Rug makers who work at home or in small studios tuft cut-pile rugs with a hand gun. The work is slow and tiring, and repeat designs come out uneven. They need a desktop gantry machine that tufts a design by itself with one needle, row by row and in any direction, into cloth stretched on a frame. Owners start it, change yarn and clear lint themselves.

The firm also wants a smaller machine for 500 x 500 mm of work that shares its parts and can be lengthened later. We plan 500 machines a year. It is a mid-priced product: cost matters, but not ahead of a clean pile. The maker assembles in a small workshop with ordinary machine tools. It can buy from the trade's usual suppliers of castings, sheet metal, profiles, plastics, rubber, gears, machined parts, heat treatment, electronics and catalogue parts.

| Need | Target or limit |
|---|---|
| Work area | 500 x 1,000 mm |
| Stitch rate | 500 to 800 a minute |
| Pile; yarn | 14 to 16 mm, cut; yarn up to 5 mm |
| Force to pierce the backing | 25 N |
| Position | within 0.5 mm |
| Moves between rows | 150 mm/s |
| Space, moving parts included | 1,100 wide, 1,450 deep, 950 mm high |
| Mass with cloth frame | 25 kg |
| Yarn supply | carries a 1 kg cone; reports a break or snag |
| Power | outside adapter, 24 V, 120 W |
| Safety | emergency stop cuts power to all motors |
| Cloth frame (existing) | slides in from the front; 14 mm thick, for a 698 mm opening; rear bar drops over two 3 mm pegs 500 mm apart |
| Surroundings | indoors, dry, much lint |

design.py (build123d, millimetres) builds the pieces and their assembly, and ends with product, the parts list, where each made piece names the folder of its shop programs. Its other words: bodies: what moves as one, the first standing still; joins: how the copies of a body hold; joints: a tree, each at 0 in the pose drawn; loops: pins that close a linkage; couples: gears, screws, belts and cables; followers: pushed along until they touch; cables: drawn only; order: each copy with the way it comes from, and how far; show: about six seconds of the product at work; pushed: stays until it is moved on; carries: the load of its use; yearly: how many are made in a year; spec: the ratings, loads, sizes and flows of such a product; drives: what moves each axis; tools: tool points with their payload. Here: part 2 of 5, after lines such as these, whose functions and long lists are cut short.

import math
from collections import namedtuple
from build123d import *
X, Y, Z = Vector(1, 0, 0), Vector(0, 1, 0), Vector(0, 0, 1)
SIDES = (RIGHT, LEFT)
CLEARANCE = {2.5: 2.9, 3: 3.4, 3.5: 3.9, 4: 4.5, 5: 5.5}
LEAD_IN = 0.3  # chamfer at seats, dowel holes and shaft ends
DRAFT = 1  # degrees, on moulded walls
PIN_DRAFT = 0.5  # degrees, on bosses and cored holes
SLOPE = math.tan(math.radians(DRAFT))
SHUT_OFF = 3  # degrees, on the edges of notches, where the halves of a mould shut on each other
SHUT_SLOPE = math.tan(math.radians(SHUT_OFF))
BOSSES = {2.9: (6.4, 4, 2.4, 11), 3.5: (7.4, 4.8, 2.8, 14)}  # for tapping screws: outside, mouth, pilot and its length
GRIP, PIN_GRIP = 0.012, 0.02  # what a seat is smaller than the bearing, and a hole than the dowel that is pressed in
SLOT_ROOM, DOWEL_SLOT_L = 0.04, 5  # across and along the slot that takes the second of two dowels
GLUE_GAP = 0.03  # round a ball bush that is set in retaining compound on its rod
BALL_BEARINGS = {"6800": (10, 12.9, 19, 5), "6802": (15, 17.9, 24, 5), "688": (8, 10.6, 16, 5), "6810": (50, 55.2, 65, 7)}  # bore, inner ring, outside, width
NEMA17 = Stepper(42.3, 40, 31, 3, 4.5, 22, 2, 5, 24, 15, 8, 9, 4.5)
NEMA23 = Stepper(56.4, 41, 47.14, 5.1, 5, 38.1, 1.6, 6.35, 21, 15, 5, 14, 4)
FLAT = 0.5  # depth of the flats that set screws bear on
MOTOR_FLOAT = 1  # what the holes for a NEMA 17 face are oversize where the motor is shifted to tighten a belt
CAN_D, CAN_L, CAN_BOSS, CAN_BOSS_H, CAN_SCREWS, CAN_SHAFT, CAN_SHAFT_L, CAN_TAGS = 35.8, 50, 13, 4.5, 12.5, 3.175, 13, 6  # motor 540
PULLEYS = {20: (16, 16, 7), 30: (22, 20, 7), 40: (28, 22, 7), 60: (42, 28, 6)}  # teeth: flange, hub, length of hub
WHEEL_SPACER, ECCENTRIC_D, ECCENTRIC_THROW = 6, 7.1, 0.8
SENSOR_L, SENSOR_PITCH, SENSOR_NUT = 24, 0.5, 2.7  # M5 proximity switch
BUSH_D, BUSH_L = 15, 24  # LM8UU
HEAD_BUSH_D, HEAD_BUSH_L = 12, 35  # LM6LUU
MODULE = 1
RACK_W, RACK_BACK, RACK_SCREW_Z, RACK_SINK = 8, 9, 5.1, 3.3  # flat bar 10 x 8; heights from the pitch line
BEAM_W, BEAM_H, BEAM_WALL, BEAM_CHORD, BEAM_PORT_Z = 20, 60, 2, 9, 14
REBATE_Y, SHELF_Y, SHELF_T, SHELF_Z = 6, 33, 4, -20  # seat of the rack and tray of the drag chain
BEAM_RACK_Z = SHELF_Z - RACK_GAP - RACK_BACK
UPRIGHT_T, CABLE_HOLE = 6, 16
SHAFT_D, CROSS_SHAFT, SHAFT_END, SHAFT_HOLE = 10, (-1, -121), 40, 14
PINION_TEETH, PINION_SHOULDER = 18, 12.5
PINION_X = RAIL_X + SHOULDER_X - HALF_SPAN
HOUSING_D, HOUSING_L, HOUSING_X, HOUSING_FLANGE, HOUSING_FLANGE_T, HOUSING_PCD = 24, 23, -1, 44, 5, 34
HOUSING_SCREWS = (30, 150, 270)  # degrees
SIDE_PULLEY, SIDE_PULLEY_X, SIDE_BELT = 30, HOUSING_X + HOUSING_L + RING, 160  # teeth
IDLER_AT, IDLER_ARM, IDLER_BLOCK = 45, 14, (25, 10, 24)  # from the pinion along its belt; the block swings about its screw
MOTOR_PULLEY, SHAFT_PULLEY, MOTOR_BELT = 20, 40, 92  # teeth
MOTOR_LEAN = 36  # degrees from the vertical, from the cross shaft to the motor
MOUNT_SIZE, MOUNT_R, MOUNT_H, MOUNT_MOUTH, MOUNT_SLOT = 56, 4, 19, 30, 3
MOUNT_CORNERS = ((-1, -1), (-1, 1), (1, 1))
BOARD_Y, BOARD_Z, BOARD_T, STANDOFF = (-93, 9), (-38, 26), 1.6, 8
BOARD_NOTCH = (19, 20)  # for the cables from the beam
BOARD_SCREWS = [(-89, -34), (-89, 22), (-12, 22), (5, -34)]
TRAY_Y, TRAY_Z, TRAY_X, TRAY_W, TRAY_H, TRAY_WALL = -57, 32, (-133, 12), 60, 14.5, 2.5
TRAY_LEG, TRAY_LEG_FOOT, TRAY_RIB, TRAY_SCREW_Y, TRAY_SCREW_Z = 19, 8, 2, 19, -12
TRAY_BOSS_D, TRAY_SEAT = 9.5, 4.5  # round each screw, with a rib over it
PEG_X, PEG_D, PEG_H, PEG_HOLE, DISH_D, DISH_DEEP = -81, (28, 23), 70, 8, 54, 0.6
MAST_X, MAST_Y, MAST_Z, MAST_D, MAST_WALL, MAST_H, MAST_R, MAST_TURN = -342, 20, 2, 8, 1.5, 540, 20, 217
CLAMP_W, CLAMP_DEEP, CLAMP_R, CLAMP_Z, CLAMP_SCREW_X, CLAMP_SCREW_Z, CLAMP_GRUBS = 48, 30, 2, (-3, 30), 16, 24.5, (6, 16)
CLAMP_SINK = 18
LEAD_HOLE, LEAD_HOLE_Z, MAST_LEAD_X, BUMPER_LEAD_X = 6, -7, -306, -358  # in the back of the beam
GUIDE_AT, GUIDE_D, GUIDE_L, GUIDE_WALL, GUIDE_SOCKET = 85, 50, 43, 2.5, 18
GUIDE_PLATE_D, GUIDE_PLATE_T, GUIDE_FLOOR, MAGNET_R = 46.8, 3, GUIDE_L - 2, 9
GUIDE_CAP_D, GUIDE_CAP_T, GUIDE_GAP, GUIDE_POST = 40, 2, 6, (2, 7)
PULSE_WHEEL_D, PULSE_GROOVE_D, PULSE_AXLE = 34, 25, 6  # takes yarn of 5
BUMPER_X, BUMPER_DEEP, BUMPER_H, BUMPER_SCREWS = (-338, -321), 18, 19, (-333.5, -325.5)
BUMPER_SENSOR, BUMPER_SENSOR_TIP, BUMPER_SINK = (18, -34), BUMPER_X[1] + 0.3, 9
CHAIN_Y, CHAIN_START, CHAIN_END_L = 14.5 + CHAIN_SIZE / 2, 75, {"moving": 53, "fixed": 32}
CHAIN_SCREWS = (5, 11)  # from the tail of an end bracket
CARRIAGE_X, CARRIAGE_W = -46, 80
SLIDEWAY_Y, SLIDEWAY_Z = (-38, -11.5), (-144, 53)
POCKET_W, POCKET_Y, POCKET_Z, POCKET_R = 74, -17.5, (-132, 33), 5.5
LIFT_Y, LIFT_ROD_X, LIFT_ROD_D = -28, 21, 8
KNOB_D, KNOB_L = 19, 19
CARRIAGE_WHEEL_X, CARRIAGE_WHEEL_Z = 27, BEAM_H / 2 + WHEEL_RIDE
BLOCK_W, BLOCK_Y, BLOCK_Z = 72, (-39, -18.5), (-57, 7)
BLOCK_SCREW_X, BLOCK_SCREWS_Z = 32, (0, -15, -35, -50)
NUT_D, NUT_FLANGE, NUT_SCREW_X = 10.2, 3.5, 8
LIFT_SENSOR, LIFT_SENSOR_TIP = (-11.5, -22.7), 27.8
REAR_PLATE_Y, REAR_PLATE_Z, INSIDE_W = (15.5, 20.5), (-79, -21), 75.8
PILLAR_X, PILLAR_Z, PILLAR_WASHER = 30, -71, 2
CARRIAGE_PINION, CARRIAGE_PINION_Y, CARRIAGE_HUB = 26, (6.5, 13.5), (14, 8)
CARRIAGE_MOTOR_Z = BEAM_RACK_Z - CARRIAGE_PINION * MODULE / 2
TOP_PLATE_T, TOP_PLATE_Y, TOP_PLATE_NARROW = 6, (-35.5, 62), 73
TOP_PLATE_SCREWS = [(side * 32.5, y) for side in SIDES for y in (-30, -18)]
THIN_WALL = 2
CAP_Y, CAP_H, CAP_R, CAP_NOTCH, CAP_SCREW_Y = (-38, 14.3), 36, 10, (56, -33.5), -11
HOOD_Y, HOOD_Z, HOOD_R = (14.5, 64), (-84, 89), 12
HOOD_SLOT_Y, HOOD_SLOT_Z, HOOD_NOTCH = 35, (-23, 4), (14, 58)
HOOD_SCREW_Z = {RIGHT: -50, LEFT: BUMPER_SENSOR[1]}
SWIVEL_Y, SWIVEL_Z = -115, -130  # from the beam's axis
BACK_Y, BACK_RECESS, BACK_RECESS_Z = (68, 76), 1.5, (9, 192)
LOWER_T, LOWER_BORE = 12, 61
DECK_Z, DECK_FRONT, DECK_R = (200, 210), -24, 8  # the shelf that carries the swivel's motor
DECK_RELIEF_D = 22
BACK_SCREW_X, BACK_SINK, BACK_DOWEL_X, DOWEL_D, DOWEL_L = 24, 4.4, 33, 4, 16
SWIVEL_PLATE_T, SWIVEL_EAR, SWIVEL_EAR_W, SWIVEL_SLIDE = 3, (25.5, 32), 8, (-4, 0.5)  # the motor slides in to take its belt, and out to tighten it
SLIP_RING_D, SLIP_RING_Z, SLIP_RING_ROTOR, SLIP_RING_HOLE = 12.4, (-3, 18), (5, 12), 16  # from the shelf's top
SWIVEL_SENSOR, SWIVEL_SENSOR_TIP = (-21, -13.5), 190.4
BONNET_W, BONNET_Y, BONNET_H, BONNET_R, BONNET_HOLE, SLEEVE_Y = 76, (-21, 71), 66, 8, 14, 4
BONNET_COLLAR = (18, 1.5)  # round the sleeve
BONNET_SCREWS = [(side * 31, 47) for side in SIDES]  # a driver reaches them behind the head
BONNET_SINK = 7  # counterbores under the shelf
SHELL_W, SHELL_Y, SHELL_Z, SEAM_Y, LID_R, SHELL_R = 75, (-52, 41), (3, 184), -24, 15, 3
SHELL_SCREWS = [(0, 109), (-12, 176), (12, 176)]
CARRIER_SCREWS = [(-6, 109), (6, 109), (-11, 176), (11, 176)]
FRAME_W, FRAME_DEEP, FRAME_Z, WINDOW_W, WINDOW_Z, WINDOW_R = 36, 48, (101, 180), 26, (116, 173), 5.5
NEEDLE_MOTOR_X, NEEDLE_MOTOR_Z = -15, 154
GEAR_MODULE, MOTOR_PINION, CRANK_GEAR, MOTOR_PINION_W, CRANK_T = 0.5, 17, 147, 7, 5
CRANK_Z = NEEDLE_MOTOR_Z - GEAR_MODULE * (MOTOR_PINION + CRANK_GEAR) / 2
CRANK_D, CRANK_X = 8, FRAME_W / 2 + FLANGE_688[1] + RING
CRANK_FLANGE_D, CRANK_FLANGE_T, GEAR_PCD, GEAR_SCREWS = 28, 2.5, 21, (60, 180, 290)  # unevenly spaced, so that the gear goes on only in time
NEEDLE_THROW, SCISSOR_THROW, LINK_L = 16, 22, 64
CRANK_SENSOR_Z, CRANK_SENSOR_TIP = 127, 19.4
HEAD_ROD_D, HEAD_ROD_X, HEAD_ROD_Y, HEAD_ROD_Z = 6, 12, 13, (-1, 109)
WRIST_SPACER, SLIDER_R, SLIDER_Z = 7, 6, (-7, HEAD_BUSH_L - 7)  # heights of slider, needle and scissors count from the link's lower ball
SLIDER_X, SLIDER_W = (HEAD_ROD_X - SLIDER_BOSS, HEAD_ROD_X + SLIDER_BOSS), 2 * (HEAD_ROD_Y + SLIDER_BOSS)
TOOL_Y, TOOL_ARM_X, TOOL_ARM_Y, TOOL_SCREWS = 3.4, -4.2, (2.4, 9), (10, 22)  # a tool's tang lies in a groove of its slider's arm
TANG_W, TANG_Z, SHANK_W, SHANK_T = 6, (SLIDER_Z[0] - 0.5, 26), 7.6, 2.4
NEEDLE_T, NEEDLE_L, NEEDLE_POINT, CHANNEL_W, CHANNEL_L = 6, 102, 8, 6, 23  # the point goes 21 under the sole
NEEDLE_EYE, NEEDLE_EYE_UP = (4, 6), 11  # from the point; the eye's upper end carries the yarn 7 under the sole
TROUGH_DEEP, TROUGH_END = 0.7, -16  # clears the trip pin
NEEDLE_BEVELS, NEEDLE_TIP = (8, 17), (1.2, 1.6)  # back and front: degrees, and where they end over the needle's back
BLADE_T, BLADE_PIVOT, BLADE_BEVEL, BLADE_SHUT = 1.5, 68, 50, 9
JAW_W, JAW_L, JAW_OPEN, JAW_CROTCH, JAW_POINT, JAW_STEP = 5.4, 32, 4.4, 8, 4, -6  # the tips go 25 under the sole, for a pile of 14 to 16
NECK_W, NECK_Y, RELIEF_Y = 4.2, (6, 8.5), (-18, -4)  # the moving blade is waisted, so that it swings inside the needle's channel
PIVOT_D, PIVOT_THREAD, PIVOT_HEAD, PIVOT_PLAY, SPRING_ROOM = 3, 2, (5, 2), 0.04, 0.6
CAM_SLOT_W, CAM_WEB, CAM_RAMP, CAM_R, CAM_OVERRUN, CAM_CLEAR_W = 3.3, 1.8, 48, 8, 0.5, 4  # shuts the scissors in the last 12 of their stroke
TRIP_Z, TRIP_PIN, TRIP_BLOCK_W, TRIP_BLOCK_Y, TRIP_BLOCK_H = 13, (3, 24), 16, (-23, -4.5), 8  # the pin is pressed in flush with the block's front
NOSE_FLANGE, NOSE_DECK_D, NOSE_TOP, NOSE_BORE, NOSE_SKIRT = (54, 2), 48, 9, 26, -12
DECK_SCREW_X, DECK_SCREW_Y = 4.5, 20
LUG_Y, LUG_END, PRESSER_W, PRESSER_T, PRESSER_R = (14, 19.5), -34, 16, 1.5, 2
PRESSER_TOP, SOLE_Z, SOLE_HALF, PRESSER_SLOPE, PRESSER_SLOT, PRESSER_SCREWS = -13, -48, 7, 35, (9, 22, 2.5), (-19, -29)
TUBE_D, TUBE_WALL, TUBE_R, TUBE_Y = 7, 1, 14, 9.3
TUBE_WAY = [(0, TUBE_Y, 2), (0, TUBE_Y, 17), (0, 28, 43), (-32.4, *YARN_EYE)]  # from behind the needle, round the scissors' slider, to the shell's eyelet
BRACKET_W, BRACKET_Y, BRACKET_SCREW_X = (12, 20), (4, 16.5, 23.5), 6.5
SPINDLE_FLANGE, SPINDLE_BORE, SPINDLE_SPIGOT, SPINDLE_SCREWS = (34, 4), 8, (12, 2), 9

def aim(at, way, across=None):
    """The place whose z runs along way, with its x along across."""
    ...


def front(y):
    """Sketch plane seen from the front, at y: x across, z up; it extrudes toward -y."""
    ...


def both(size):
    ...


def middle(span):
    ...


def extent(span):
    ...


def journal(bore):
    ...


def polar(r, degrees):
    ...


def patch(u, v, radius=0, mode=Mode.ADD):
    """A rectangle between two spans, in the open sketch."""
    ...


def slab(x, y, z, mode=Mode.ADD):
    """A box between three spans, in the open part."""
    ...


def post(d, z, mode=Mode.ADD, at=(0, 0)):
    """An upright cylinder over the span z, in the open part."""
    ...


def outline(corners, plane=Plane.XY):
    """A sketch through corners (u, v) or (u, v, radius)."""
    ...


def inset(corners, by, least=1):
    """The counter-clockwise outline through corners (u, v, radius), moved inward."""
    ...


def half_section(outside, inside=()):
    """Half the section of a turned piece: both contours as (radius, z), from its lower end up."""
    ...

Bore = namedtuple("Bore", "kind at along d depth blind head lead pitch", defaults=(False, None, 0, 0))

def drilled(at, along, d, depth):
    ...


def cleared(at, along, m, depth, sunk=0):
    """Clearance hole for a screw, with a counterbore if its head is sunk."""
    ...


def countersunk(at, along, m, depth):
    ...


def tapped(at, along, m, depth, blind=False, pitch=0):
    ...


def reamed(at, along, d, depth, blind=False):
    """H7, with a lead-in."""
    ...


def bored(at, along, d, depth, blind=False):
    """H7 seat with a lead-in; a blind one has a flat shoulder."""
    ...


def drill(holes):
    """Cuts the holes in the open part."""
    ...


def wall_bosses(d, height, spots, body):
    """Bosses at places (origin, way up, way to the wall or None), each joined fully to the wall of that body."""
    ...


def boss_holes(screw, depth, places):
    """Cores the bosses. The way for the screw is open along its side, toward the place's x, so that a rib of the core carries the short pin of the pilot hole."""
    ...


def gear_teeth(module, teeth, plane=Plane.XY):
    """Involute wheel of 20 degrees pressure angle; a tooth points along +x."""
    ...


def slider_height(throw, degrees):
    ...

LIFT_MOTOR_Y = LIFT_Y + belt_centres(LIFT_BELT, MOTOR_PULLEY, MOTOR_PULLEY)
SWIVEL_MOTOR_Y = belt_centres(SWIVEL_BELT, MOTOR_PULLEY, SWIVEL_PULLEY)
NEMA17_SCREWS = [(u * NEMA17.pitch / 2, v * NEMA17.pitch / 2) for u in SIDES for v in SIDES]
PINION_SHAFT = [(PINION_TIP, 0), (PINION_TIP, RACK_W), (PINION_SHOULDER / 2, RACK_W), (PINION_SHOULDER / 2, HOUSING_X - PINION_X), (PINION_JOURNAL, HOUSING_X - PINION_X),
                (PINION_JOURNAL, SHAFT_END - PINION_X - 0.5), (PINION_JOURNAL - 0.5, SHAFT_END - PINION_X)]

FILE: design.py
PINION_FLAT = (SIDE_PULLEY_X - PINION_X, SIDE_PULLEY_X - PINION_X + 8)


def make_gantry_pinion():
    """Cut on its shaft"""
    with BuildPart() as pinion:
        revolve(half_section(PINION_SHAFT[2:]), Axis.Z)
        extrude(gear_teeth(MODULE, PINION_TEETH), RACK_W, dir=Z)
        slab((SHAFT_D / 2 - FLAT, SHAFT_D), both(SHAFT_D), PINION_FLAT, Mode.SUBTRACT)
    return pinion.part


def housing_contours():
    _, _, seat, width = BALL_BEARINGS["6800"]
    r, flange, under, bore = HOUSING_D / 2, HOUSING_FLANGE / 2, UPRIGHT_T - HOUSING_X, (seat - GRIP) / 2
    spigot = r - 0.015  # g6 in the upright
    outside = [(spigot - 0.5, 0), (spigot, 0.5), (spigot, under), (flange, under), (flange, under + HOUSING_FLANGE_T), (r, under + HOUSING_FLANGE_T), (r, HOUSING_L - 0.5), (r - 0.5, HOUSING_L)]
    inside = [(bore + LEAD_IN, 0), (bore, LEAD_IN), (bore, width), (bore - 1, width), (bore - 1, HOUSING_L - width), (bore, HOUSING_L - width), (bore, HOUSING_L - LEAD_IN), (bore + LEAD_IN, HOUSING_L)]
    return outside, inside


HOUSING_HOLES = [cleared((*polar(HOUSING_PCD / 2, turn - 90), UPRIGHT_T - HOUSING_X + HOUSING_FLANGE_T), -Z, 4, HOUSING_FLANGE_T) for turn in HOUSING_SCREWS]


def make_pinion_housing():
    """Holds two 6800 bearings"""
    with BuildPart() as housing:
        revolve(half_section(*housing_contours()), Axis.Z)
        drill(HOUSING_HOLES)
    return housing.part


IDLER_BLOCK_HOLES = [cleared((-IDLER_ARM / 2, 0, IDLER_BLOCK[2]), -Z, 4, IDLER_BLOCK[2]), tapped((IDLER_ARM / 2, 0, IDLER_BLOCK[2]), -Z, 3, 8.5, blind=True)]


def make_idler_block():
    """Is swung in until its idler has taken the slack out of a side belt, and clamped by its screw"""
    with BuildPart() as block:
        slab(both(IDLER_BLOCK[0]), both(IDLER_BLOCK[1]), (0, IDLER_BLOCK[2]))
        drill(IDLER_BLOCK_HOLES)
    return block.part


MOUNT_HOLES = [bored((0, 0, MOUNT_H), -Z, NEMA23.pilot + 0.1, MOUNT_H),  # NEMA 23 face
               *(tapped((u * NEMA23.pitch / 2, v * NEMA23.pitch / 2, MOUNT_H), -Z, 4, MOUNT_H) for u, v in MOUNT_CORNERS)]


def make_motor_mount():
    """Stands the gantry's motor off its upright"""
    with BuildPart() as mount:
        with BuildSketch():
            RectangleRounded(MOUNT_SIZE, MOUNT_SIZE, MOUNT_R)
            with Locations(Rot(0, 0, MOTOR_LEAN - 90)):  # way out for the belt
                patch((0, MOUNT_SIZE), both(MOUNT_MOUTH), mode=Mode.SUBTRACT)
        extrude(amount=MOUNT_H)
        drill(MOUNT_HOLES)
    return mount.part


def board_outline():
    """Corners of the board, as y and z from the beam's axis."""
    notch_y, notch_z = BOARD_Y[1] - BOARD_NOTCH[0], BOARD_NOTCH[1] / 2
    return [(BOARD_Y[0], BOARD_Z[0]), (BOARD_Y[1], BOARD_Z[0]), (BOARD_Y[1], -notch_z), (notch_y, -notch_z), (notch_y, notch_z),
            (BOARD_Y[1], notch_z), (BOARD_Y[1], BOARD_Z[1]), (BOARD_Y[0], BOARD_Z[1])]


def make_board():
    """The controller, behind the vents"""
    with BuildPart() as board:
        extrude(outline(board_outline()), BOARD_T)
        drill([drilled((*spot, 0), Z, 3.2, BOARD_T) for spot in BOARD_SCREWS])
    return board.part


TRAY_HOLES = [cleared((TRAY_SEAT + 0.5, way * TRAY_SCREW_Y, TRAY_SCREW_Z), -X, 4, TRAY_SEAT + 0.5) for way in SIDES]


def tray_body():
    """The outside of the yarn tray; the leg's back lies on x = 0."""
    w, far, near = TRAY_W / 2, *TRAY_X
    lean = TRAY_LEG * math.tan(math.radians(PIN_DRAFT))
    with BuildPart() as body:
        extrude(outline([(far, -w, 6), (near, -w), (near, w), (far, w, 6)]), TRAY_H, taper=DRAFT)
        fillet(body.faces().sort_by(Axis.Z)[-1].edges(), 1.5)
        loft([outline([(0, -w), (near, -w), (near, w), (0, w)]),
              outline([(lean, lean - w), (TRAY_LEG_FOOT, lean - w), (TRAY_LEG_FOOT, w - lean), (lean, w - lean)], Plane.XY.offset(-TRAY_LEG))], ruled=True)
        post(DISH_D, (TRAY_H - DISH_DEEP, TRAY_H), Mode.SUBTRACT, (PEG_X, 0))
        with Locations((PEG_X, 0, TRAY_H - DISH_DEEP)):
            Cone(PEG_D[0] / 2, PEG_D[1] / 2, PEG_H, align=(Align.CENTER, Align.CENTER, Align.MIN))
        fillet(body.edges(Select.LAST).filter_by(GeomType.CIRCLE).sort_by(Axis.Z)[0], TRAY_WALL / 2)
        fillet(body.faces().sort_by(Axis.Z)[-1].edges(), 2)
    return body.part


def tray_pockets():
    """Three pockets in the leg, which a slide forms."""
    inner = TRAY_W / 2 - TRAY_RIB - 0.3
    wide = (2 * inner - 2 * TRAY_RIB) / 3
    with BuildPart() as pockets:
        with BuildSketch(Plane.YZ.offset(TRAY_X[1] + 1)):
            for k in (-1, 0, 1):
                centre = k * (wide + TRAY_RIB)
                patch((centre - wide / 2, centre + wide / 2), (TRAY_RIB - TRAY_LEG, TRAY_H - TRAY_RIB), 1.5)
        extrude(amount=TRAY_WALL - TRAY_X[1] - 1, taper=DRAFT)
        fillet(pockets.edges().group_by(Axis.X)[0], TRAY_RIB / 2)
        with BuildSketch(Plane.YZ.offset(TRAY_WALL)):
            for way in SIDES:
                with Locations((way * TRAY_SCREW_Y, TRAY_SCREW_Z)):
                    Circle(TRAY_BOSS_D / 2)
                    patch(both(TRAY_RIB / 2), (0, TRAY_BOSS_D))
        extrude(amount=TRAY_SEAT - TRAY_WALL, mode=Mode.SUBTRACT)
    return pockets.part


PEG_TOP = TRAY_H - DISH_DEEP + PEG_H


def tray_room():
    """Tray and peg are hollow underneath"""
    w, far = TRAY_W / 2 - TRAY_WALL, TRAY_X[0] + TRAY_WALL
    with BuildPart() as room:
        extrude(outline([(far, -w, 3.5), (0, -w, 2), (0, w, 2), (far, w, 3.5)]), TRAY_H - TRAY_WALL, taper=DRAFT)
        fillet(room.faces().sort_by(Axis.Z)[-1].edges(), TRAY_WALL / 2)
        with Locations((PEG_X, 0, TRAY_H - TRAY_WALL)):
            Cone(PEG_D[0] / 2 - TRAY_WALL, PEG_D[1] / 2 - TRAY_WALL, PEG_TOP - TRAY_H, align=(Align.CENTER, Align.CENTER, Align.MIN))
        fillet(room.edges(Select.LAST).filter_by(GeomType.CIRCLE).sort_by(Axis.Z)[0], TRAY_WALL)
        fillet(room.faces().sort_by(Axis.Z)[-1].edges(), TRAY_WALL / 2)
    return room.part


def make_tray(drilled_out=True):
    with BuildPart() as tray:
        add(tray_body())
        add(tray_room(), mode=Mode.SUBTRACT)
        post(PEG_HOLE, (PEG_TOP - TRAY_WALL, PEG_TOP), Mode.SUBTRACT, (PEG_X, 0))
        add(tray_pockets(), mode=Mode.SUBTRACT)
        if drilled_out:
            drill(TRAY_HOLES)
    return tray.part


MAST_ARM = GUIDE_AT + GUIDE_SOCKET


def make_mast():
    with BuildPart() as mast:
        with BuildLine(Plane.XZ) as path:
            FilletPolyline((0, 0), (0, MAST_H), (MAST_ARM, MAST_H), radius=MAST_R)
        with BuildSketch():
            Circle(MAST_D / 2)
            Circle(MAST_D / 2 - MAST_WALL, mode=Mode.SUBTRACT)  # carries the yarn sensor's lead
        sweep(path=path.line)
    return mast.part


CLAMP_MAST_Y = MAST_Y - BEAM_W / 2
CLAMP_HOLES = [
    drilled((0, CLAMP_MAST_Y, CLAMP_Z[1]), -Z, LEAD_HOLE, extent(CLAMP_Z))._replace(head=(MAST_D + 0.1, CLAMP_Z[1] - MAST_Z)),
    *(cleared((way * CLAMP_SCREW_X, CLAMP_DEEP, CLAMP_SCREW_Z), -Y, 4, CLAMP_DEEP, CLAMP_SINK) for way in SIDES),
    *(tapped((CLAMP_W / 2, CLAMP_MAST_Y, z), -X, 4, CLAMP_W / 2 - 3) for z in CLAMP_GRUBS),
]


def make_mast_clamp():
    with BuildPart() as clamp:
        with BuildSketch(front(CLAMP_DEEP)):
            patch(both(CLAMP_W), CLAMP_Z, CLAMP_R)
        extrude(amount=CLAMP_DEEP)
        drill(CLAMP_HOLES)
    return clamp.part


BUMPER_HOLES = [
    *(cleared((x - middle(BUMPER_X), BUMPER_DEEP, BEAM_RACK_Z + RACK_SCREW_Z - SHELF_Z), -Y, 3, BUMPER_DEEP, BUMPER_SINK) for x in BUMPER_SCREWS),
    tapped((extent(BUMPER_X) / 2, BUMPER_SENSOR[0] - REBATE_Y, BUMPER_SENSOR[1] - SHELF_Z), -X, 5, extent(BUMPER_X), pitch=SENSOR_PITCH),
]


def make_bumper():
    """Holds the carriage's home switch, which a screw's head trips just before the rear cover meets the mast clamp."""
    with BuildPart() as bumper:
        with BuildSketch(front(BUMPER_DEEP)):
            patch(both(extent(BUMPER_X)), (-BUMPER_H, 0), 1.5)
        extrude(amount=BUMPER_DEEP)
        drill(BUMPER_HOLES)
    return bumper.part


def guide_contours():
    r, seat, tube = GUIDE_D / 2, GUIDE_PLATE_D / 2 + 0.05, MAST_D / 2 + 0.05
    narrow = lambda z: r - (GUIDE_L - z) * SLOPE
    pin = GUIDE_SOCKET * math.tan(math.radians(PIN_DRAFT))
    step, floor = GUIDE_FLOOR - GUIDE_PLATE_T, GUIDE_SOCKET + 2
    outside = [(tube + pin, 0), (narrow(0), 0, 1.5), (r, GUIDE_L)]
    inside = [(seat + 0.05, GUIDE_L), (seat, step), (narrow(step) - GUIDE_WALL, step), (narrow(GUIDE_WALL) - GUIDE_WALL, GUIDE_WALL, 1),
              (tube + 2 + 2 * pin, GUIDE_WALL, 1), (tube + 2, floor), (MAST_D / 2 - MAST_WALL, floor)]
    socket = [(MAST_D / 2 - MAST_WALL, GUIDE_SOCKET), (tube, GUIDE_SOCKET)]
    return outside, inside, socket


def make_guide_body():
    with BuildPart() as body:
        revolve(outline([corner for contour in guide_contours() for corner in contour], Plane.XZ), Axis.Z)
    return body.part


GUIDE_POSTS = (30, 150, 270)
GUIDE_PLATE_HOLES = [tapped((0, 0, GUIDE_PLATE_T), -Z, 3, GUIDE_PLATE_T), tapped((MAGNET_R, 0, GUIDE_PLATE_T), -Z, 5, GUIDE_PLATE_T, pitch=SENSOR_PITCH)]


def make_guide_plate():
    """Closes the yarn guide and carries its wheel and Hall switch"""
    with BuildPart() as plate:
        post(GUIDE_PLATE_D, (0, GUIDE_PLATE_T))
        drill(GUIDE_PLATE_HOLES)
    return plate.part


def make_guide_cap():
    r = GUIDE_CAP_D / 2
    with BuildPart() as cap:
        post(GUIDE_CAP_D, (0, GUIDE_CAP_T))
        fillet(cap.faces().sort_by(Axis.Z)[-1].edges(), 1)
        with BuildSketch():  # three posts keep the yarn on the wheel
            with PolarLocations(r, len(GUIDE_POSTS), GUIDE_POSTS[0]):
                Rectangle(4 * GUIDE_POST[0], GUIDE_POST[1])
            Circle(r, mode=Mode.INTERSECT)
            Circle(r - GUIDE_POST[0], mode=Mode.SUBTRACT)
        extrude(amount=-GUIDE_GAP, taper=DRAFT)
        post(CLEARANCE[3], (0, GUIDE_CAP_T), Mode.SUBTRACT)
    return cap.part


PULSE_WHEEL_T = GUIDE_GAP - 0.4
PULSE_WHEEL = [(PULSE_WHEEL_D / 2, 0), (PULSE_WHEEL_D / 2, 0.8), (PULSE_GROOVE_D / 2, 0.8), (PULSE_GROOVE_D / 2, PULSE_WHEEL_T - 0.8),
               (PULSE_WHEEL_D / 2, PULSE_WHEEL_T - 0.8), (PULSE_WHEEL_D / 2, PULSE_WHEEL_T)]
PULSE_WHEEL_BORE = PULSE_AXLE + 0.1
MAGNET_HOLES = [Bore("pocket", Vector(way * MAGNET_R, 0, 0), Z, 3.9, 2, blind=True) for way in SIDES]


def make_pulse_wheel():
    """The running yarn turns it; its magnets tell of a break or a snag."""
    with BuildPart() as wheel:
        revolve(half_section(PULSE_WHEEL, [(PULSE_WHEEL_BORE / 2, 0), (PULSE_WHEEL_BORE / 2, PULSE_WHEEL_T)]), Axis.Z)
        drill(MAGNET_HOLES)
    return wheel.part


# ================================================================ carriage
SEAT_688 = BALL_BEARINGS["688"][2] - GRIP
SLIDEWAY_ENDS = [(SLIDEWAY_Z[1], -Z, SLIDEWAY_Z[1] - POCKET_Z[1]), (SLIDEWAY_Z[0], Z, POCKET_Z[0] - SLIDEWAY_Z[0])]  # face, way in, thickness
ROD_GRUBS = [(side * LIFT_ROD_X, z) for side in SIDES for z in (POCKET_Z[1] + 14, SLIDEWAY_Z[0] + 6)]
SLIDEWAY_HOLES = [
    *(bored((0, LIFT_Y, z), way, SEAT_688, thick) for z, way, thick in SLIDEWAY_ENDS),
    *(reamed((side * LIFT_ROD_X, LIFT_Y, SLIDEWAY_Z[1]), -Z, LIFT_ROD_D, SLIDEWAY_ENDS[0][2]) for side in SIDES),
    *(drilled((side * LIFT_ROD_X, LIFT_Y, SLIDEWAY_Z[0]), Z, LIFT_ROD_D + 0.1, SLIDEWAY_ENDS[1][2]) for side in SIDES),  # the rods find their own line here
    *(tapped((x, y, SLIDEWAY_Z[1]), -Z, 4, 7.5, blind=True) for x, y in TOP_PLATE_SCREWS),
    tapped((*LIFT_SENSOR, SLIDEWAY_Z[1]), -Z, 5, SLIDEWAY_ENDS[0][2], pitch=SENSOR_PITCH)._replace(head=(6, 10)),
    *(tapped((x, SLIDEWAY_Y[1], z), -Y, 4, SLIDEWAY_Y[1] - LIFT_Y - 3) for x, z in ROD_GRUBS),
    *(tapped((side * CARRIAGE_WHEEL_X, SLIDEWAY_Y[1], CARRIAGE_WHEEL_Z), -Y, 5, 9.5, blind=True) for side in SIDES),
    *(tapped((side * PILLAR_X, SLIDEWAY_Y[1], PILLAR_Z), -Y, 5, SLIDEWAY_Y[1] - POCKET_Y) for side in SIDES),
]


def make_lift_housing():
    with BuildPart() as housing:
        slab(both(CARRIAGE_W), SLIDEWAY_Y, SLIDEWAY_Z)
        with BuildSketch(front(POCKET_Y)):  # the lift's block runs in here
            patch(both(POCKET_W), POCKET_Z, POCKET_R)
        extrude(amount=POCKET_Y - SLIDEWAY_Y[0], mode=Mode.SUBTRACT)
        drill(SLIDEWAY_HOLES)
    return housing.part


BLOCK_SCREWS = [(side * BLOCK_SCREW_X, z) for side in SIDES for z in BLOCK_SCREWS_Z]
BLOCK_HOLES = [
    *(bored((side * LIFT_ROD_X, LIFT_Y, BLOCK_Z[0]), Z, BUSH_D + GLUE_GAP, extent(BLOCK_Z)) for side in SIDES),
    reamed((*LIFT_SENSOR, BLOCK_Z[1]), -Z, DOWEL_D - PIN_GRIP, DOWEL_L, blind=True),  # a steel pin trips the lift's switch
    drilled((0, LIFT_Y, BLOCK_Z[0]), Z, NUT_D + 0.2, extent(BLOCK_Z)),
    *(tapped((side * NUT_SCREW_X, LIFT_Y, BLOCK_Z[0]), Z, 3, 8, blind=True) for side in SIDES),
    *(tapped((x, BLOCK_Y[0], z), Y, 4, 10, blind=True) for x, z in BLOCK_SCREWS),
]


def make_lift_block():
    """Four ball bushes and the lead screw's nut"""
    with BuildPart() as block:
        slab(both(BLOCK_W), BLOCK_Y, BLOCK_Z)
        drill(BLOCK_HOLES)
    return block.part


KNOB = [(KNOB_D / 2 - 0.8, 0), (KNOB_D / 2, 0.8), (KNOB_D / 2, KNOB_L - 8.5), (KNOB_D / 2 - 0.5, KNOB_L - 8), (7.5, KNOB_L - 8), (7.5, KNOB_L - 1), (5.2, KNOB_L - 1), (5.2, KNOB_L)]
KNOB_BORE = [(4 + LEAD_IN, 0), (4, LEAD_IN), (4, KNOB_L - LEAD_IN), (4 + LEAD_IN, KNOB_L)]
KNOB_GRUB_Z = 5.5
KNOB_HOLES = [tapped((0, KNOB_D / 2, KNOB_GRUB_Z), -Y, 3, KNOB_D / 2 - 3)]


def make_knob():
    """Turns the lift by hand, and holds the lead screw down in its bearings."""
    with BuildPart() as knob:
        revolve(half_section(KNOB, KNOB_BORE), Axis.Z)
        drill(KNOB_HOLES)
    return knob.part


REAR_PLATE_T = extent(REAR_PLATE_Y)
HOOD_SCREW_Y = middle(REAR_PLATE_Y)
REAR_PLATE_HOLES = [
    bored((0, REAR_PLATE_Y[0], CARRIAGE_MOTOR_Z), Y, NEMA17.pilot + 0.1, REAR_PLATE_T),  # NEMA 17 face
    *(countersunk((u, REAR_PLATE_Y[0], CARRIAGE_MOTOR_Z + v), Y, 3, REAR_PLATE_T) for u, v in NEMA17_SCREWS),
    *(drilled((side * (CARRIAGE_WHEEL_X + ECCENTRIC_THROW), REAR_PLATE_Y[0], -CARRIAGE_WHEEL_Z), Y, ECCENTRIC_D + 0.1, REAR_PLATE_T) for side in SIDES),
    *(cleared((side * PILLAR_X, REAR_PLATE_Y[0], PILLAR_Z), Y, 5, REAR_PLATE_T) for side in SIDES),
    *(tapped((side * INSIDE_W / 2, HOOD_SCREW_Y, HOOD_SCREW_Z[side]), X * -side, 2.5, 5, blind=True) for side in SIDES),
]


def rear_plate_blank():
    with BuildSketch() as blank:
        patch(both(INSIDE_W), REAR_PLATE_Z, 3)
    return blank.sketch


def make_rear_plate():
    """Carries the carriage's motor and lower wheels"""
    with BuildPart() as plate:
        with BuildSketch(front(REAR_PLATE_Y[1])):
            add(rear_plate_blank())
        extrude(amount=REAR_PLATE_T)
        drill(REAR_PLATE_HOLES)
    return plate.part


CARRIAGE_PINION_W = extent(CARRIAGE_PINION_Y)
CARRIAGE_PINION_L = CARRIAGE_PINION_W + CARRIAGE_HUB[1]
CARRIAGE_PINION_TIP = (CARRIAGE_PINION + 2) * MODULE / 2
CARRIAGE_PINION_BLANK = [(CARRIAGE_PINION_TIP, 0), (CARRIAGE_PINION_TIP, CARRIAGE_PINION_W), (CARRIAGE_HUB[0] / 2, CARRIAGE_PINION_W),
                         (CARRIAGE_HUB[0] / 2, CARRIAGE_PINION_L - 0.5), (CARRIAGE_HUB[0] / 2 - 0.5, CARRIAGE_PINION_L)]
CARRIAGE_PINION_HOLES = [reamed((0, 0, CARRIAGE_PINION_L), -Z, NEMA17.shaft, CARRIAGE_PINION_L),
                         tapped((CARRIAGE_HUB[0] / 2, 0, CARRIAGE_PINION_L - CARRIAGE_HUB[1] / 2), -X, 3, CARRIAGE_HUB[0] / 2 - 1.5)]


def make_carriage_pinion():
    """Runs in the rack behind the beam"""
    with BuildPart() as pinion:
        revolve(half_section(CARRIAGE_PINION_BLANK[2:]), Axis.Z)
        extrude(gear_teeth(MODULE, CARRIAGE_PINION), CARRIAGE_PINION_W, dir=Z)
        drill(CARRIAGE_PINION_HOLES)
    return pinion.part


TOP_Z = (SLIDEWAY_Z[1], SLIDEWAY_Z[1] + TOP_PLATE_T)

CHAIN_MOVING_SCREWS = [CHAIN_START - CHAIN_END_L["moving"] + x for x in CHAIN_SCREWS]
TOP_PLATE_HOLES = [
    bored((0, LIFT_MOTOR_Y, TOP_Z[1]), -Z, NEMA17.pilot + MOTOR_FLOAT, TOP_PLATE_T),  # NEMA 17 face
    *(drilled((u, LIFT_MOTOR_Y + v, TOP_Z[1]), -Z, NEMA17.hole + MOTOR_FLOAT, TOP_PLATE_T) for u, v in NEMA17_SCREWS),
    *(cleared((x, y, TOP_Z[1]), -Z, 4, TOP_PLATE_T) for x, y in TOP_PLATE_SCREWS),
    *(tapped((x, CHAIN_Y, TOP_Z[1]), -Z, 3, TOP_PLATE_T) for x in CHAIN_MOVING_SCREWS),
    *(tapped((side * INSIDE_W / 2, CAP_SCREW_Y, middle(TOP_Z)), X * -side, 2.5, 5, blind=True) for side in SIDES),
    tapped((0, TOP_PLATE_Y[1], middle(TOP_Z)), -Y, 3, 5.5, blind=True),
]


def top_plate_blank():
    wide, narrow, (near, far) = INSIDE_W / 2, TOP_PLATE_NARROW / 2, TOP_PLATE_Y
    right = [(15, -17, 4.5), (15, near, 1), (wide, near, 1), (wide, 0), (narrow, 10), (narrow, 38, 2), (22, 38, 4.5), (22, far, 2)]  # open round the lead screw, and at the back for the cables
    return outline([*right, *[(-x, *rest) for x, *rest in right[::-1]]])


def make_top_plate():
    """Carries the lift's motor and the end of the drag chain"""
    with BuildPart() as plate:
        with BuildSketch(Plane.XY.offset(TOP_Z[0])):
            add(top_plate_blank())
        extrude(amount=TOP_PLATE_T)
        drill(TOP_PLATE_HOLES)
    return plate.part


def cap_body(wall=0):
    """The outside of the top cap, or with wall the room in it, which is open at the back."""
    w = CARRIAGE_W / 2 - wall
    with BuildPart() as body:
        with BuildSketch(Plane.XY.offset(TOP_Z[0])):
            patch((-w, w), (CAP_Y[0] + wall, CAP_Y[1] + 10))
        extrude(amount=CAP_H - wall, taper=DRAFT)
        fillet(body.faces().sort_by(Axis.Z)[-1].edges().sort_by(Axis.Y)[0], CAP_R - wall)
        if wall:  # inside corners
            sides = [body.faces().sort_by(Axis.X)[k].edges() for k in (0, -1)]
            fillet([edge for side in sides for edge in side if edge.center().Z > TOP_Z[1] and edge.center().Y < CAP_Y[1]], wall / 2)
    return body.part


def side_wall(side, rise, wall=0):
    """x of the drafted side of a carriage cover, so far from its open rim."""
    return side * (CARRIAGE_W / 2 - wall - rise * SLOPE)


CAP_HOLES = [cleared((side * CARRIAGE_W / 2, CAP_SCREW_Y, middle(TOP_Z)), X * -side, 2.5, THIN_WALL + 0.2) for side in SIDES]


def cap_notches():
    lean = CAP_H * SHUT_SLOPE
    with BuildPart() as notches:
        with BuildSketch(Plane.XY.offset(TOP_Z[0])):
            patch(both(2 * CARRIAGE_W), (CAP_Y[1] - lean, 2 * CAP_Y[1]))  # the rear cover closes the back
            patch(both(CAP_NOTCH[0] + 2 * lean), (CAP_Y[0] - 10, CAP_NOTCH[1] + lean))  # room for the lead screw's pulley
        extrude(amount=CAP_H, taper=SHUT_OFF)
    return notches.part


def make_top_cap(drilled_out=True):
    with BuildPart() as cap:
        add(cap_body())
        add(cap_body(THIN_WALL), mode=Mode.SUBTRACT)
        add(cap_notches(), mode=Mode.SUBTRACT)
        if drilled_out:
            drill(CAP_HOLES)
    return cap.part


def hood_body(wall=0):
    """The outside of the rear cover, or with wall the room in it."""
    with BuildPart() as body:
        with BuildSketch(front(HOOD_Y[0])):
            patch(both(CARRIAGE_W - 2 * wall), (HOOD_Z[0] + wall, HOOD_Z[1] - wall))
        extrude(amount=wall - extent(HOOD_Y), taper=DRAFT)
        fillet(body.faces().sort_by(Axis.Y)[-1].edges().filter_by(Axis.X), HOOD_R - wall)
        if wall:  # inside corners
            sides = [body.faces().sort_by(Axis.X)[k].edges() for k in (0, -1)]
            fillet([edge for side in sides for edge in side if edge.center().Y > HOOD_Y[0] + 1], wall / 2)
    return body.part


HOOD_HOLES = [*(cleared((side * CARRIAGE_W / 2, HOOD_SCREW_Y, HOOD_SCREW_Z[side]), X * -side, 2.5, THIN_WALL + 0.2) for side in SIDES),
              cleared((0, HOOD_Y[1], middle(TOP_Z)), -Y, 3, THIN_WALL)]


def hood_notches():
    lean = (HOOD_SLOT_Y - HOOD_Y[0]) * SHUT_SLOPE
    with BuildPart() as notches:
        with BuildSketch(front(HOOD_Y[0])):
            patch(both(CARRIAGE_W + 20), (HOOD_SLOT_Z[0] - lean, HOOD_SLOT_Z[1] + lean))  # passes the beam's tray and the chain on it
            patch((HOOD_NOTCH[0] - lean, CARRIAGE_W / 2 + 10), (HOOD_NOTCH[1] - lean, HOOD_Z[1] + 10))  # the chain and the sleeve enter here
        extrude(amount=HOOD_Y[0] - HOOD_SLOT_Y, taper=SHUT_OFF)
    return notches.part


def make_rear_cover(drilled_out=True):
    with BuildPart() as hood:
        add(hood_body())
        add(hood_body(THIN_WALL), mode=Mode.SUBTRACT)
        add(hood_notches(), mode=Mode.SUBTRACT)
        if drilled_out:
            drill(HOOD_HOLES)
    return hood.part


# ================================================================ lift
BACK_T, BACK_Z = extent(BACK_Y), (-LOWER_T, DECK_Z[1])
BACK_JOINTS = (-LOWER_T / 2, middle(DECK_Z))
DOWEL_IN = DOWEL_L - BACK_T
BACK_HOLES = [
    *(cleared((x, BACK_Y[0] + BACK_RECESS, z - SWIVEL_Z), Y, 4, BACK_T - BACK_RECESS, 3) for x, z in BLOCK_SCREWS),
    *(cleared((side * BACK_SCREW_X, BACK_Y[1], z), -Y, 4, BACK_T, BACK_SINK) for side in SIDES for z in BACK_JOINTS),
    reamed((BACK_DOWEL_X, BACK_Y[1], BACK_JOINTS[0]), -Y, DOWEL_D, BACK_T),
]
BACK_SLOT = ([x - BACK_DOWEL_X for x in both(DOWEL_SLOT_L)], BACK_Y, [BACK_JOINTS[0] + z for z in both(DOWEL_D + SLOT_ROOM)])


def make_back_plate():
    with BuildPart() as plate:
        slab(both(CARRIAGE_W), BACK_Y, BACK_Z)
        slab(both(CARRIAGE_W), (BACK_Y[0], BACK_Y[0] + BACK_RECESS), BACK_RECESS_Z, Mode.SUBTRACT)
        drill(BACK_HOLES)
        with BuildSketch(front(BACK_Y[1])):  # the right dowel places the lower plate; the left one only keeps it level
            patch(BACK_SLOT[0], BACK_SLOT[2], DOWEL_D / 2)
        extrude(amount=BACK_T, mode=Mode.SUBTRACT)
    return plate.part


def back_joint(z):
    """Two screws hold a plate to the back plate. The lower plate is dowelled too; the shelf takes its place from the spindle"""
    return [tapped((side * BACK_SCREW_X, BACK_Y[0], z), -Y, 4, 10, blind=True) for side in SIDES]


LOWER_HOLES = [bored((0, 0, 0), -Z, BALL_BEARINGS["6810"][2] - 2 * GRIP, BALL_BEARINGS["6810"][3], blind=True), *back_joint(BACK_JOINTS[0]),
               *(reamed((side * BACK_DOWEL_X, BACK_Y[0], BACK_JOINTS[0]), -Y, DOWEL_D - PIN_GRIP, DOWEL_IN + 0.5, blind=True) for side in SIDES)]


def make_lower_plate():
    with BuildPart() as plate:
        with BuildSketch():
            Circle(CARRIAGE_W / 2)
            patch(both(CARRIAGE_W), (0, BACK_Y[0]))
            Circle(LOWER_BORE / 2, mode=Mode.SUBTRACT)
        extrude(amount=-LOWER_T)
        drill(LOWER_HOLES)
    return plate.part


DECK_T, SEAT_6802 = extent(DECK_Z), BALL_BEARINGS["6802"][3]
SWIVEL_EARS = [(side * SWIVEL_EAR[0], SWIVEL_EAR[1]) for side in SIDES]
DECK_HOLES = [
    bored((0, 0, DECK_Z[0]), Z, BALL_BEARINGS["6802"][2] - GRIP, SEAT_6802, blind=True),
    drilled((0, 0, DECK_Z[0]), Z, SLIP_RING_HOLE, DECK_T),
    *(tapped((x, y, DECK_Z[1]), -Z, 3, 6, blind=True) for x, y in SWIVEL_EARS),
    *(cleared((x, y, DECK_Z[0]), Z, 3.5, DECK_T, BONNET_SINK) for x, y in BONNET_SCREWS),
    tapped((*SWIVEL_SENSOR, DECK_Z[0]), Z, 5, DECK_T, pitch=SENSOR_PITCH),
    *back_joint(BACK_JOINTS[1]),
]
DECK_PULLEY_HOLE = PULLEYS[MOTOR_PULLEY][0] - 2 * SWIVEL_SLIDE[0] + 1


def make_shelf():
    w = CARRIAGE_W / 2
    with BuildPart() as shelf:
        extrude(outline([(-w, DECK_FRONT, DECK_R), (w, DECK_FRONT, DECK_R), (w, BACK_Y[0]), (-w, BACK_Y[0])], Plane.XY.offset(DECK_Z[0])), DECK_T)
        post(DECK_RELIEF_D, (DECK_Z[0], DECK_Z[0] + SEAT_6802 + 0.5), Mode.SUBTRACT)  # clears the bearing's inner ring
        post(DECK_PULLEY_HOLE, DECK_Z, Mode.SUBTRACT, (0, SWIVEL_MOTOR_Y))
        drill(DECK_HOLES)
    return shelf.part


SWIVEL_PLATE_HOLES = [countersunk((u, SWIVEL_MOTOR_Y + v, 0), Z, 3, SWIVEL_PLATE_T) for u, v in NEMA17_SCREWS]  # NEMA 17 face


def swivel_plate_blank():
    slot = [SWIVEL_EAR[1] - shift for shift in SWIVEL_SLIDE[::-1]]
    with BuildSketch() as blank:
        with Locations((0, SWIVEL_MOTOR_Y)):
            RectangleRounded(NEMA17.side, NEMA17.side, 2)
        patch(both(2 * SWIVEL_EAR[0] + SWIVEL_EAR_W), (slot[0] - SWIVEL_EAR_W / 2, slot[1] + SWIVEL_EAR_W / 2), 2)
        with Locations((0, SWIVEL_MOTOR_Y)):
            Circle(NEMA17.pilot / 2 + 0.2, mode=Mode.SUBTRACT)
        with Locations(*[(x, middle(slot)) for x, _ in SWIVEL_EARS]):
            SlotCenterToCenter(extent(slot), CLEARANCE[3], rotation=90, mode=Mode.SUBTRACT)
    return blank.sketch


def make_swivel_plate():
    """Carries the swivel's motor; its two screws are reached from above when the head is in place"""
    with BuildPart() as plate:
        extrude(swivel_plate_blank(), SWIVEL_PLATE_T)
        drill(SWIVEL_PLATE_HOLES)
    return plate.part


def bonnet_body(wall=0):
    """The outside of the swivel motor's cover, or with wall the room in it; z counts from the shelf."""
    with BuildPart() as body:
        with BuildSketch():
            patch(both(BONNET_W - 2 * wall), (BONNET_Y[0] + wall, BONNET_Y[1] - wall), BONNET_R - wall)
        extrude(amount=BONNET_H - wall, taper=DRAFT)
        fillet(body.faces().sort_by(Axis.Z)[-1].edges(), SHELL_R - wall)
    return body.part


def make_motor_cover():
    with BuildPart() as cover:
        add(bonnet_body())
        add(bonnet_body(THIN_WALL), mode=Mode.SUBTRACT)
        add(wall_bosses(BOSSES[3.5][0], BONNET_H, [((x, y, 0), Z, X * math.copysign(1, x)) for x, y in BONNET_SCREWS], bonnet_body(THIN_WALL / 2)))
        boss_holes(3.5, BONNET_H - THIN_WALL, [aim((x, y, 0), Z, X * -math.copysign(1, x)) for x, y in BONNET_SCREWS])
        r, top = BONNET_COLLAR[0] / 2, BONNET_H + BONNET_COLLAR[1]
        collar = outline([(0, BONNET_H), (r + BONNET_COLLAR[1], BONNET_H), (r, top, 1), (0, top)], Plane.XZ.offset(-SLEEVE_Y))
        revolve(collar, Axis((0, SLEEVE_Y, 0), Z))
        post(BONNET_HOLE, (BONNET_H - THIN_WALL, top), Mode.SUBTRACT, (0, SLEEVE_Y))
    return cover.part


# ================================================================ head
HEAD_RODS = [(u * HEAD_ROD_X, v * HEAD_ROD_Y) for u in SIDES for v in SIDES]
TRIP_SCREWS, BRACKET_SCREWS = [(side * DECK_SCREW_X, -DECK_SCREW_Y) for side in SIDES], [(side * BRACKET_SCREW_X, DECK_SCREW_Y) for side in SIDES]
NOSE_SEAT = journal(BALL_BEARINGS["6810"][0]) / 2
NOSE = [(NOSE_DECK_D / 2 - 1, LUG_END), (NOSE_DECK_D / 2 - 1, -8), (NOSE_SEAT - 0.5, -8), (NOSE_SEAT, -7.5), (NOSE_SEAT, 0), (NOSE_FLANGE[0] / 2, 0),
        (NOSE_FLANGE[0] / 2, NOSE_FLANGE[1]), (NOSE_DECK_D / 2, NOSE_FLANGE[1]), (NOSE_DECK_D / 2, NOSE_TOP)]
NOSE_INSIDE = [(NOSE_BORE / 2, LUG_END), (NOSE_BORE / 2, NOSE_TOP)]
NOSE_HOLES = [
    *(reamed((x, y, NOSE_TOP), -Z, HEAD_ROD_D - 0.03, NOSE_TOP - HEAD_ROD_Z[0], blind=True) for x, y in HEAD_RODS),
    *(tapped((x, y, NOSE_TOP), -Z, 3, 6, blind=True) for x, y in (*TRIP_SCREWS, *BRACKET_SCREWS)),
    *(tapped((0, way * LUG_Y[1], z), Y * -way, 2.5, extent(LUG_Y)) for way in SIDES for z in PRESSER_SCREWS),
]


def make_nose():
    """Turns in the lower bearing; its two lugs hold the presser foot."""
    with BuildPart() as nose:
        revolve(half_section(NOSE, NOSE_INSIDE), Axis.Z)
        with BuildSketch(Plane.XY.offset(NOSE_SKIRT)):
            Circle(NOSE_SEAT)
            for way in SIDES:
                patch(both(PRESSER_W), [way * y for y in LUG_Y], mode=Mode.SUBTRACT)
        extrude(amount=LUG_END - NOSE_SKIRT, mode=Mode.SUBTRACT)
        drill(NOSE_HOLES)
    return nose.part


PRESSER_LEG = LUG_Y[1] + PRESSER_T
PRESSER_KNEE = SOLE_Z + (PRESSER_LEG - SOLE_HALF) * math.tan(math.radians(PRESSER_SLOPE))
PRESSER_HOLES = [cleared((0, way * PRESSER_LEG, z), Y * -way, 2.5, PRESSER_T) for way in SIDES for z in PRESSER_SCREWS]


def make_presser_foot():
    bend = PRESSER_R + PRESSER_T
    stirrup = [(-PRESSER_LEG, 0, 0), (-PRESSER_LEG, PRESSER_KNEE, bend), (-SOLE_HALF, SOLE_Z, bend), (SOLE_HALF, SOLE_Z, bend), (PRESSER_LEG, PRESSER_KNEE, bend), (PRESSER_LEG, 0, 0)]
    with BuildPart() as foot:
        with BuildSketch(Plane.YZ):
            add(outline(stirrup))
            add(outline(inset(stirrup, PRESSER_T)), mode=Mode.SUBTRACT)
            patch(both(3 * PRESSER_LEG), (PRESSER_TOP, 1), mode=Mode.SUBTRACT)
        extrude(amount=PRESSER_W / 2, both=True)
        with BuildSketch(Plane.XY.offset(SOLE_Z)):  # needle, scissors and yarn pass here
            RectangleRounded(*PRESSER_SLOT)
        extrude(amount=PRESSER_KNEE - SOLE_Z, mode=Mode.SUBTRACT)
        drill(PRESSER_HOLES)
    return foot.part


def bracket_blank():
    (stem, foot), (near, step, far) = BRACKET_W, BRACKET_Y
    with BuildSketch() as blank:
        patch(both(stem), (near, far), 2)
        patch(both(foot), (step, far), 2)
        with Locations((0, TUBE_Y)):
            Circle(TUBE_D / 2 + 0.05, mode=Mode.SUBTRACT)
        with Locations(*BRACKET_SCREWS):
            Circle(CLEARANCE[3] / 2, mode=Mode.SUBTRACT)
    return blank.sketch


def make_yarn_bracket():
    """The yarn tube is soldered into it"""
    with BuildPart() as bracket:
        extrude(bracket_blank(), PRESSER_T)
    return bracket.part


def make_yarn_tube():
    """A threading wire that is pushed in at the shell's eyelet comes out behind the needle"""
    with BuildPart() as tube:
        with BuildLine() as path:
            FilletPolyline(*TUBE_WAY, radius=TUBE_R)
        with BuildSketch(Plane(TUBE_WAY[0])):
            Circle(TUBE_D / 2)
            Circle(TUBE_D / 2 - TUBE_WALL, mode=Mode.SUBTRACT)
        sweep(path=path.line)
    return tube.part


TRIP_HOLES = [reamed((0, TRIP_BLOCK_Y[0], TRIP_Z - NOSE_TOP), Y, TRIP_PIN[0] - PIN_GRIP, extent(TRIP_BLOCK_Y)),
              *(cleared((x, y, TRIP_BLOCK_H), -Z, 3, TRIP_BLOCK_H) for x, y in TRIP_SCREWS)]


def make_trip_block():
    """Its pin passes the fixed blade and runs right through the moving blade's cam slot"""
    with BuildPart() as block:
        slab(both(TRIP_BLOCK_W), TRIP_BLOCK_Y, (0, TRIP_BLOCK_H))
        drill(TRIP_HOLES)
    return block.part


TANG_GROOVE = (both(TANG_W + 0.1), (TOOL_ARM_Y[0], TOOL_Y), SLIDER_Z)
SLIDER_HOLES = [
    *(bored((HEAD_ROD_X, way * HEAD_ROD_Y, SLIDER_Z[1]), -Z, HEAD_BUSH_D + GLUE_GAP, HEAD_BUSH_L) for way in SIDES),
    tapped((SLIDER_X[1], 0, 0), -X, 3, 8.5, blind=True),
    *(cleared((0, TOOL_ARM_Y[1], z), -Y, 2.5, TOOL_ARM_Y[1] - TOOL_Y) for z in TOOL_SCREWS),
]
SLIDER_STEPS = [((TOOL_ARM_X, SLIDER_X[0]), y, SLIDER_Z) for y in ((-SLIDER_W / 2, TOOL_ARM_Y[0]), (TOOL_ARM_Y[1], SLIDER_W / 2))]


def slider_plan():
    w = SLIDER_W / 2
    return outline([(TOOL_ARM_X, -w), (SLIDER_X[1], -w, SLIDER_R), (SLIDER_X[1], w, SLIDER_R), (TOOL_ARM_X, w)], Plane.XY.offset(SLIDER_Z[0]))


def make_slider():
    """Runs on two long ball bushes. One for the needle and, turned about, one for the scissors"""
    with BuildPart() as slider:
        extrude(slider_plan(), extent(SLIDER_Z))
        for cut in (*SLIDER_STEPS, TANG_GROOVE):
            slab(*cut, Mode.SUBTRACT)
        drill(SLIDER_HOLES)
    return slider.part


def tang(origin=0):
    """Corners of a tool's right side, from the shoulder under its slider up; the link's ball lies at origin."""
    return [(SHANK_W / 2, origin + TANG_Z[0]), (TANG_W / 2, origin + TANG_Z[0]), (TANG_W / 2, origin + TANG_Z[1])]


def mirrored(corners):
    return [(-u, *rest) for u, *rest in corners[::-1]]


NEEDLE_HOLES = [tapped((0, y, SHANK_T), -Z, 2.5, SHANK_T) for y in TOOL_SCREWS]
EYE_ENDS = [NEEDLE_EYE_UP - NEEDLE_L + y for y in both(NEEDLE_EYE[1] - NEEDLE_EYE[0])]
NEEDLE_SHANK = (both(SHANK_W), (CHANNEL_L - NEEDLE_L, TANG_Z[1]), (SHANK_T, NEEDLE_T))
NEEDLE_CHANNEL = (both(CHANNEL_W), (-NEEDLE_L, CHANNEL_L - NEEDLE_L), (SHANK_T, NEEDLE_T))


def needle_blank():
    side = [(SHANK_W / 2, NEEDLE_POINT - NEEDLE_L), *tang()]
    return outline([(0, -NEEDLE_L, 0.2), *side, *mirrored(side)])


def make_needle():
    """Lies on its back, point toward -y. Its end is a channel that holds the cloth open while the scissors pass through inside it."""
    back, front_side = (math.tan(math.radians(angle)) for angle in NEEDLE_BEVELS)
    with BuildPart() as needle:
        extrude(needle_blank(), NEEDLE_T)
        for cut in (NEEDLE_SHANK, NEEDLE_CHANNEL):
            slab(*cut, Mode.SUBTRACT)
        for end, deep in ((TROUGH_END, TROUGH_DEEP), (EYE_ENDS[1], SHANK_T)):
            with BuildSketch(Plane.XY.offset(SHANK_T)):
                SlotCenterPoint((0, middle((EYE_ENDS[0], end))), (0, end), NEEDLE_EYE[0])
            extrude(amount=-deep, mode=Mode.SUBTRACT)
        for face, tip, slope in zip((0, NEEDLE_T), NEEDLE_TIP, (back, front_side)):
            bevel = outline([(-NEEDLE_L, tip), (abs(face - tip) / slope - NEEDLE_L, face), (-NEEDLE_L, face)], Plane.YZ)
            extrude(bevel, SHANK_W, both=True, mode=Mode.SUBTRACT)
        drill(NEEDLE_HOLES)
    return needle.part


BLADE_THICK = {"fixed": SHANK_T, "moving": BLADE_T}
BLADE_HOLES = {"fixed": [reamed((0, 0, SHANK_T), -Z, PIVOT_D + PIVOT_PLAY, SHANK_T)._replace(lead=0), *(tapped((0, BLADE_PIVOT + y, SHANK_T), -Z, 2.5, SHANK_T) for y in TOOL_SCREWS)],
               "moving": [tapped((0, 0, BLADE_T), -Z, PIVOT_THREAD, BLADE_T)]}
JAW_TIP, JAW_CROSSING = Vector(-JAW_OPEN / 2, -JAW_L), Vector(0, JAW_CROTCH - JAW_L)
JAW_HEEL = JAW_CROSSING + (JAW_CROSSING - JAW_TIP) * (JAW_W / JAW_OPEN)
EDGE_WAY = (JAW_HEEL - JAW_TIP).normalized()
GROUND_EDGE = (JAW_TIP - EDGE_WAY, JAW_HEEL + EDGE_WAY * 6)  # the bevel runs out at both ends, and points the tip
JAW_THINNED = (both(JAW_W), (-JAW_L, JAW_STEP), (BLADE_T, SHANK_T))
PIN_WAY = [TRIP_Z - slider_height(SCISSOR_THROW, angle) + BLADE_PIVOT for angle in (180, 0)]  # of the trip pin, from the pivot


def cam_band(width):
    """The moving blade's cam line, so wide: a straight, an arc and a ramp."""
    shut, ramp = Vector(polar(PIN_WAY[1], 90 - BLADE_SHUT)), Vector(polar(1, 90 - CAM_RAMP))
    with BuildLine() as line:
        FilletPolyline((0, PIN_WAY[0] - CAM_OVERRUN), shut - ramp * (shut.X / ramp.X), shut + ramp * CAM_OVERRUN, radius=CAM_R)
    with BuildSketch() as band:
        SlotArc(line.wire(), width)
    return band.sketch


def blade_blank(kind, slot=CAM_SLOT_W):
    """Pivot at the origin, tip toward -y, shearing face on z = 0."""
    point = [(-JAW_W / 2, JAW_POINT - JAW_L), (JAW_TIP.X, JAW_TIP.Y)]
    with BuildSketch() as blank:
        if kind == "fixed":
            side = [(JAW_W / 2, NECK_Y[0]), (SHANK_W / 2, NECK_Y[1]), *tang(BLADE_PIVOT)]
            add(outline([*point, (JAW_HEEL.X, JAW_HEEL.Y), *side, *mirrored(side)]))
            SlotCenterPoint((0, middle(PIN_WAY)), (0, PIN_WAY[1] + CAM_OVERRUN), CAM_CLEAR_W, mode=Mode.SUBTRACT)
        else:
            add(outline([*point, (0, JAW_CROSSING.Y), (0, RELIEF_Y[0]), (NECK_W / 2, RELIEF_Y[1]), (NECK_W / 2, NECK_Y[1]), (-NECK_W / 2, NECK_Y[1])]))
            add(cam_band(CAM_SLOT_W + 2 * CAM_WEB))
            add(cam_band(slot), mode=Mode.SUBTRACT)
    return blank.sketch


def make_blade(kind):
    """The halves of the scissors; the moving one lies next to the needle. A wave washer under the pivot screw presses them together"""
    start, end = GROUND_EDGE
    with BuildPart() as blade:
        extrude(blade_blank(kind), BLADE_THICK[kind])
        if kind == "fixed":
            slab(*JAW_THINNED, Mode.SUBTRACT)
        wedge = outline([(0, 0), (BLADE_T / math.tan(math.radians(BLADE_BEVEL)), BLADE_T), (0, BLADE_T)], Plane(origin=start, x_dir=Z.cross(EDGE_WAY), z_dir=EDGE_WAY))
        extrude(wedge, (end - start).length, mode=Mode.SUBTRACT)
        drill(BLADE_HOLES[kind])
    return blade.part


FRAME_WALL, CAN_SEAT = (FRAME_W - WINDOW_W) / 2, CAN_D + 0.7
FRAME_GRUB_Z = (FRAME_Z[0] + HEAD_ROD_Z[1]) / 2
SPINDLE_SPOTS = [(u * SPINDLE_SCREWS, v * SPINDLE_SCREWS) for u in SIDES for v in SIDES]
FRAME_HOLES = [
    bored((FRAME_W / 2, 0, CRANK_Z), -X, SEAT_688, FRAME_W),
    bored((FRAME_W / 2, 0, NEEDLE_MOTOR_Z), -X, CAN_BOSS + 0.1, FRAME_W)._replace(lead=0),  # motor 540 face
    *(cleared((NEEDLE_MOTOR_X, way * CAN_SCREWS, NEEDLE_MOTOR_Z), -X, 3, FRAME_W / 2 + NEEDLE_MOTOR_X) for way in SIDES),
    tapped((FRAME_W / 2, 0, CRANK_SENSOR_Z), -X, 5, FRAME_WALL, pitch=SENSOR_PITCH),
    *(reamed((x, y, FRAME_Z[0]), Z, HEAD_ROD_D, HEAD_ROD_Z[1] - FRAME_Z[0], blind=True) for x, y in HEAD_RODS),
    *(tapped((x, math.copysign(FRAME_DEEP / 2, y), FRAME_GRUB_Z), Y * -math.copysign(1, y), 3, FRAME_DEEP / 2 - HEAD_ROD_Y - 2) for x, y in HEAD_RODS),
    bored((0, 0, FRAME_Z[1]), -Z, SPINDLE_SPIGOT[0], FRAME_Z[1] - WINDOW_Z[1]),
    *(tapped((x, y, FRAME_Z[1]), -Z, 3, FRAME_Z[1] - WINDOW_Z[1] + 1.5) for x, y in SPINDLE_SPOTS),
    *(tapped((x, -FRAME_DEEP / 2, z), Y, 3, 7, blind=True) for x, z in CARRIER_SCREWS),
    *(tapped((x, FRAME_DEEP / 2, z), -Y, 3, 7, blind=True) for x, z in SHELL_SCREWS),
]


def make_head_frame():
    """Holds the needle's motor and the crank"""
    with BuildPart() as frame:
        slab(both(FRAME_W), both(FRAME_DEEP), FRAME_Z)
        with BuildSketch(front(FRAME_DEEP / 2)):
            patch(both(WINDOW_W), WINDOW_Z, WINDOW_R)
        extrude(amount=FRAME_DEEP, mode=Mode.SUBTRACT)
        with BuildSketch(Plane.YZ.offset(NEEDLE_MOTOR_X)):
            with Locations((0, NEEDLE_MOTOR_Z)):
                Circle(CAN_SEAT / 2)
        extrude(amount=FRAME_W, mode=Mode.SUBTRACT)
        slab(both(SPINDLE_BORE), (0, FRAME_DEEP / 2), (WINDOW_Z[1], FRAME_Z[1]), Mode.SUBTRACT)  # the leads come down from the spindle here
        drill(FRAME_HOLES)
    return frame.part


CRANK_END, CRANK_R, CRANK_BACK = CRANK_X + CRANK_T, journal(CRANK_D) / 2, -CRANK_X - CRANK_FLANGE_T
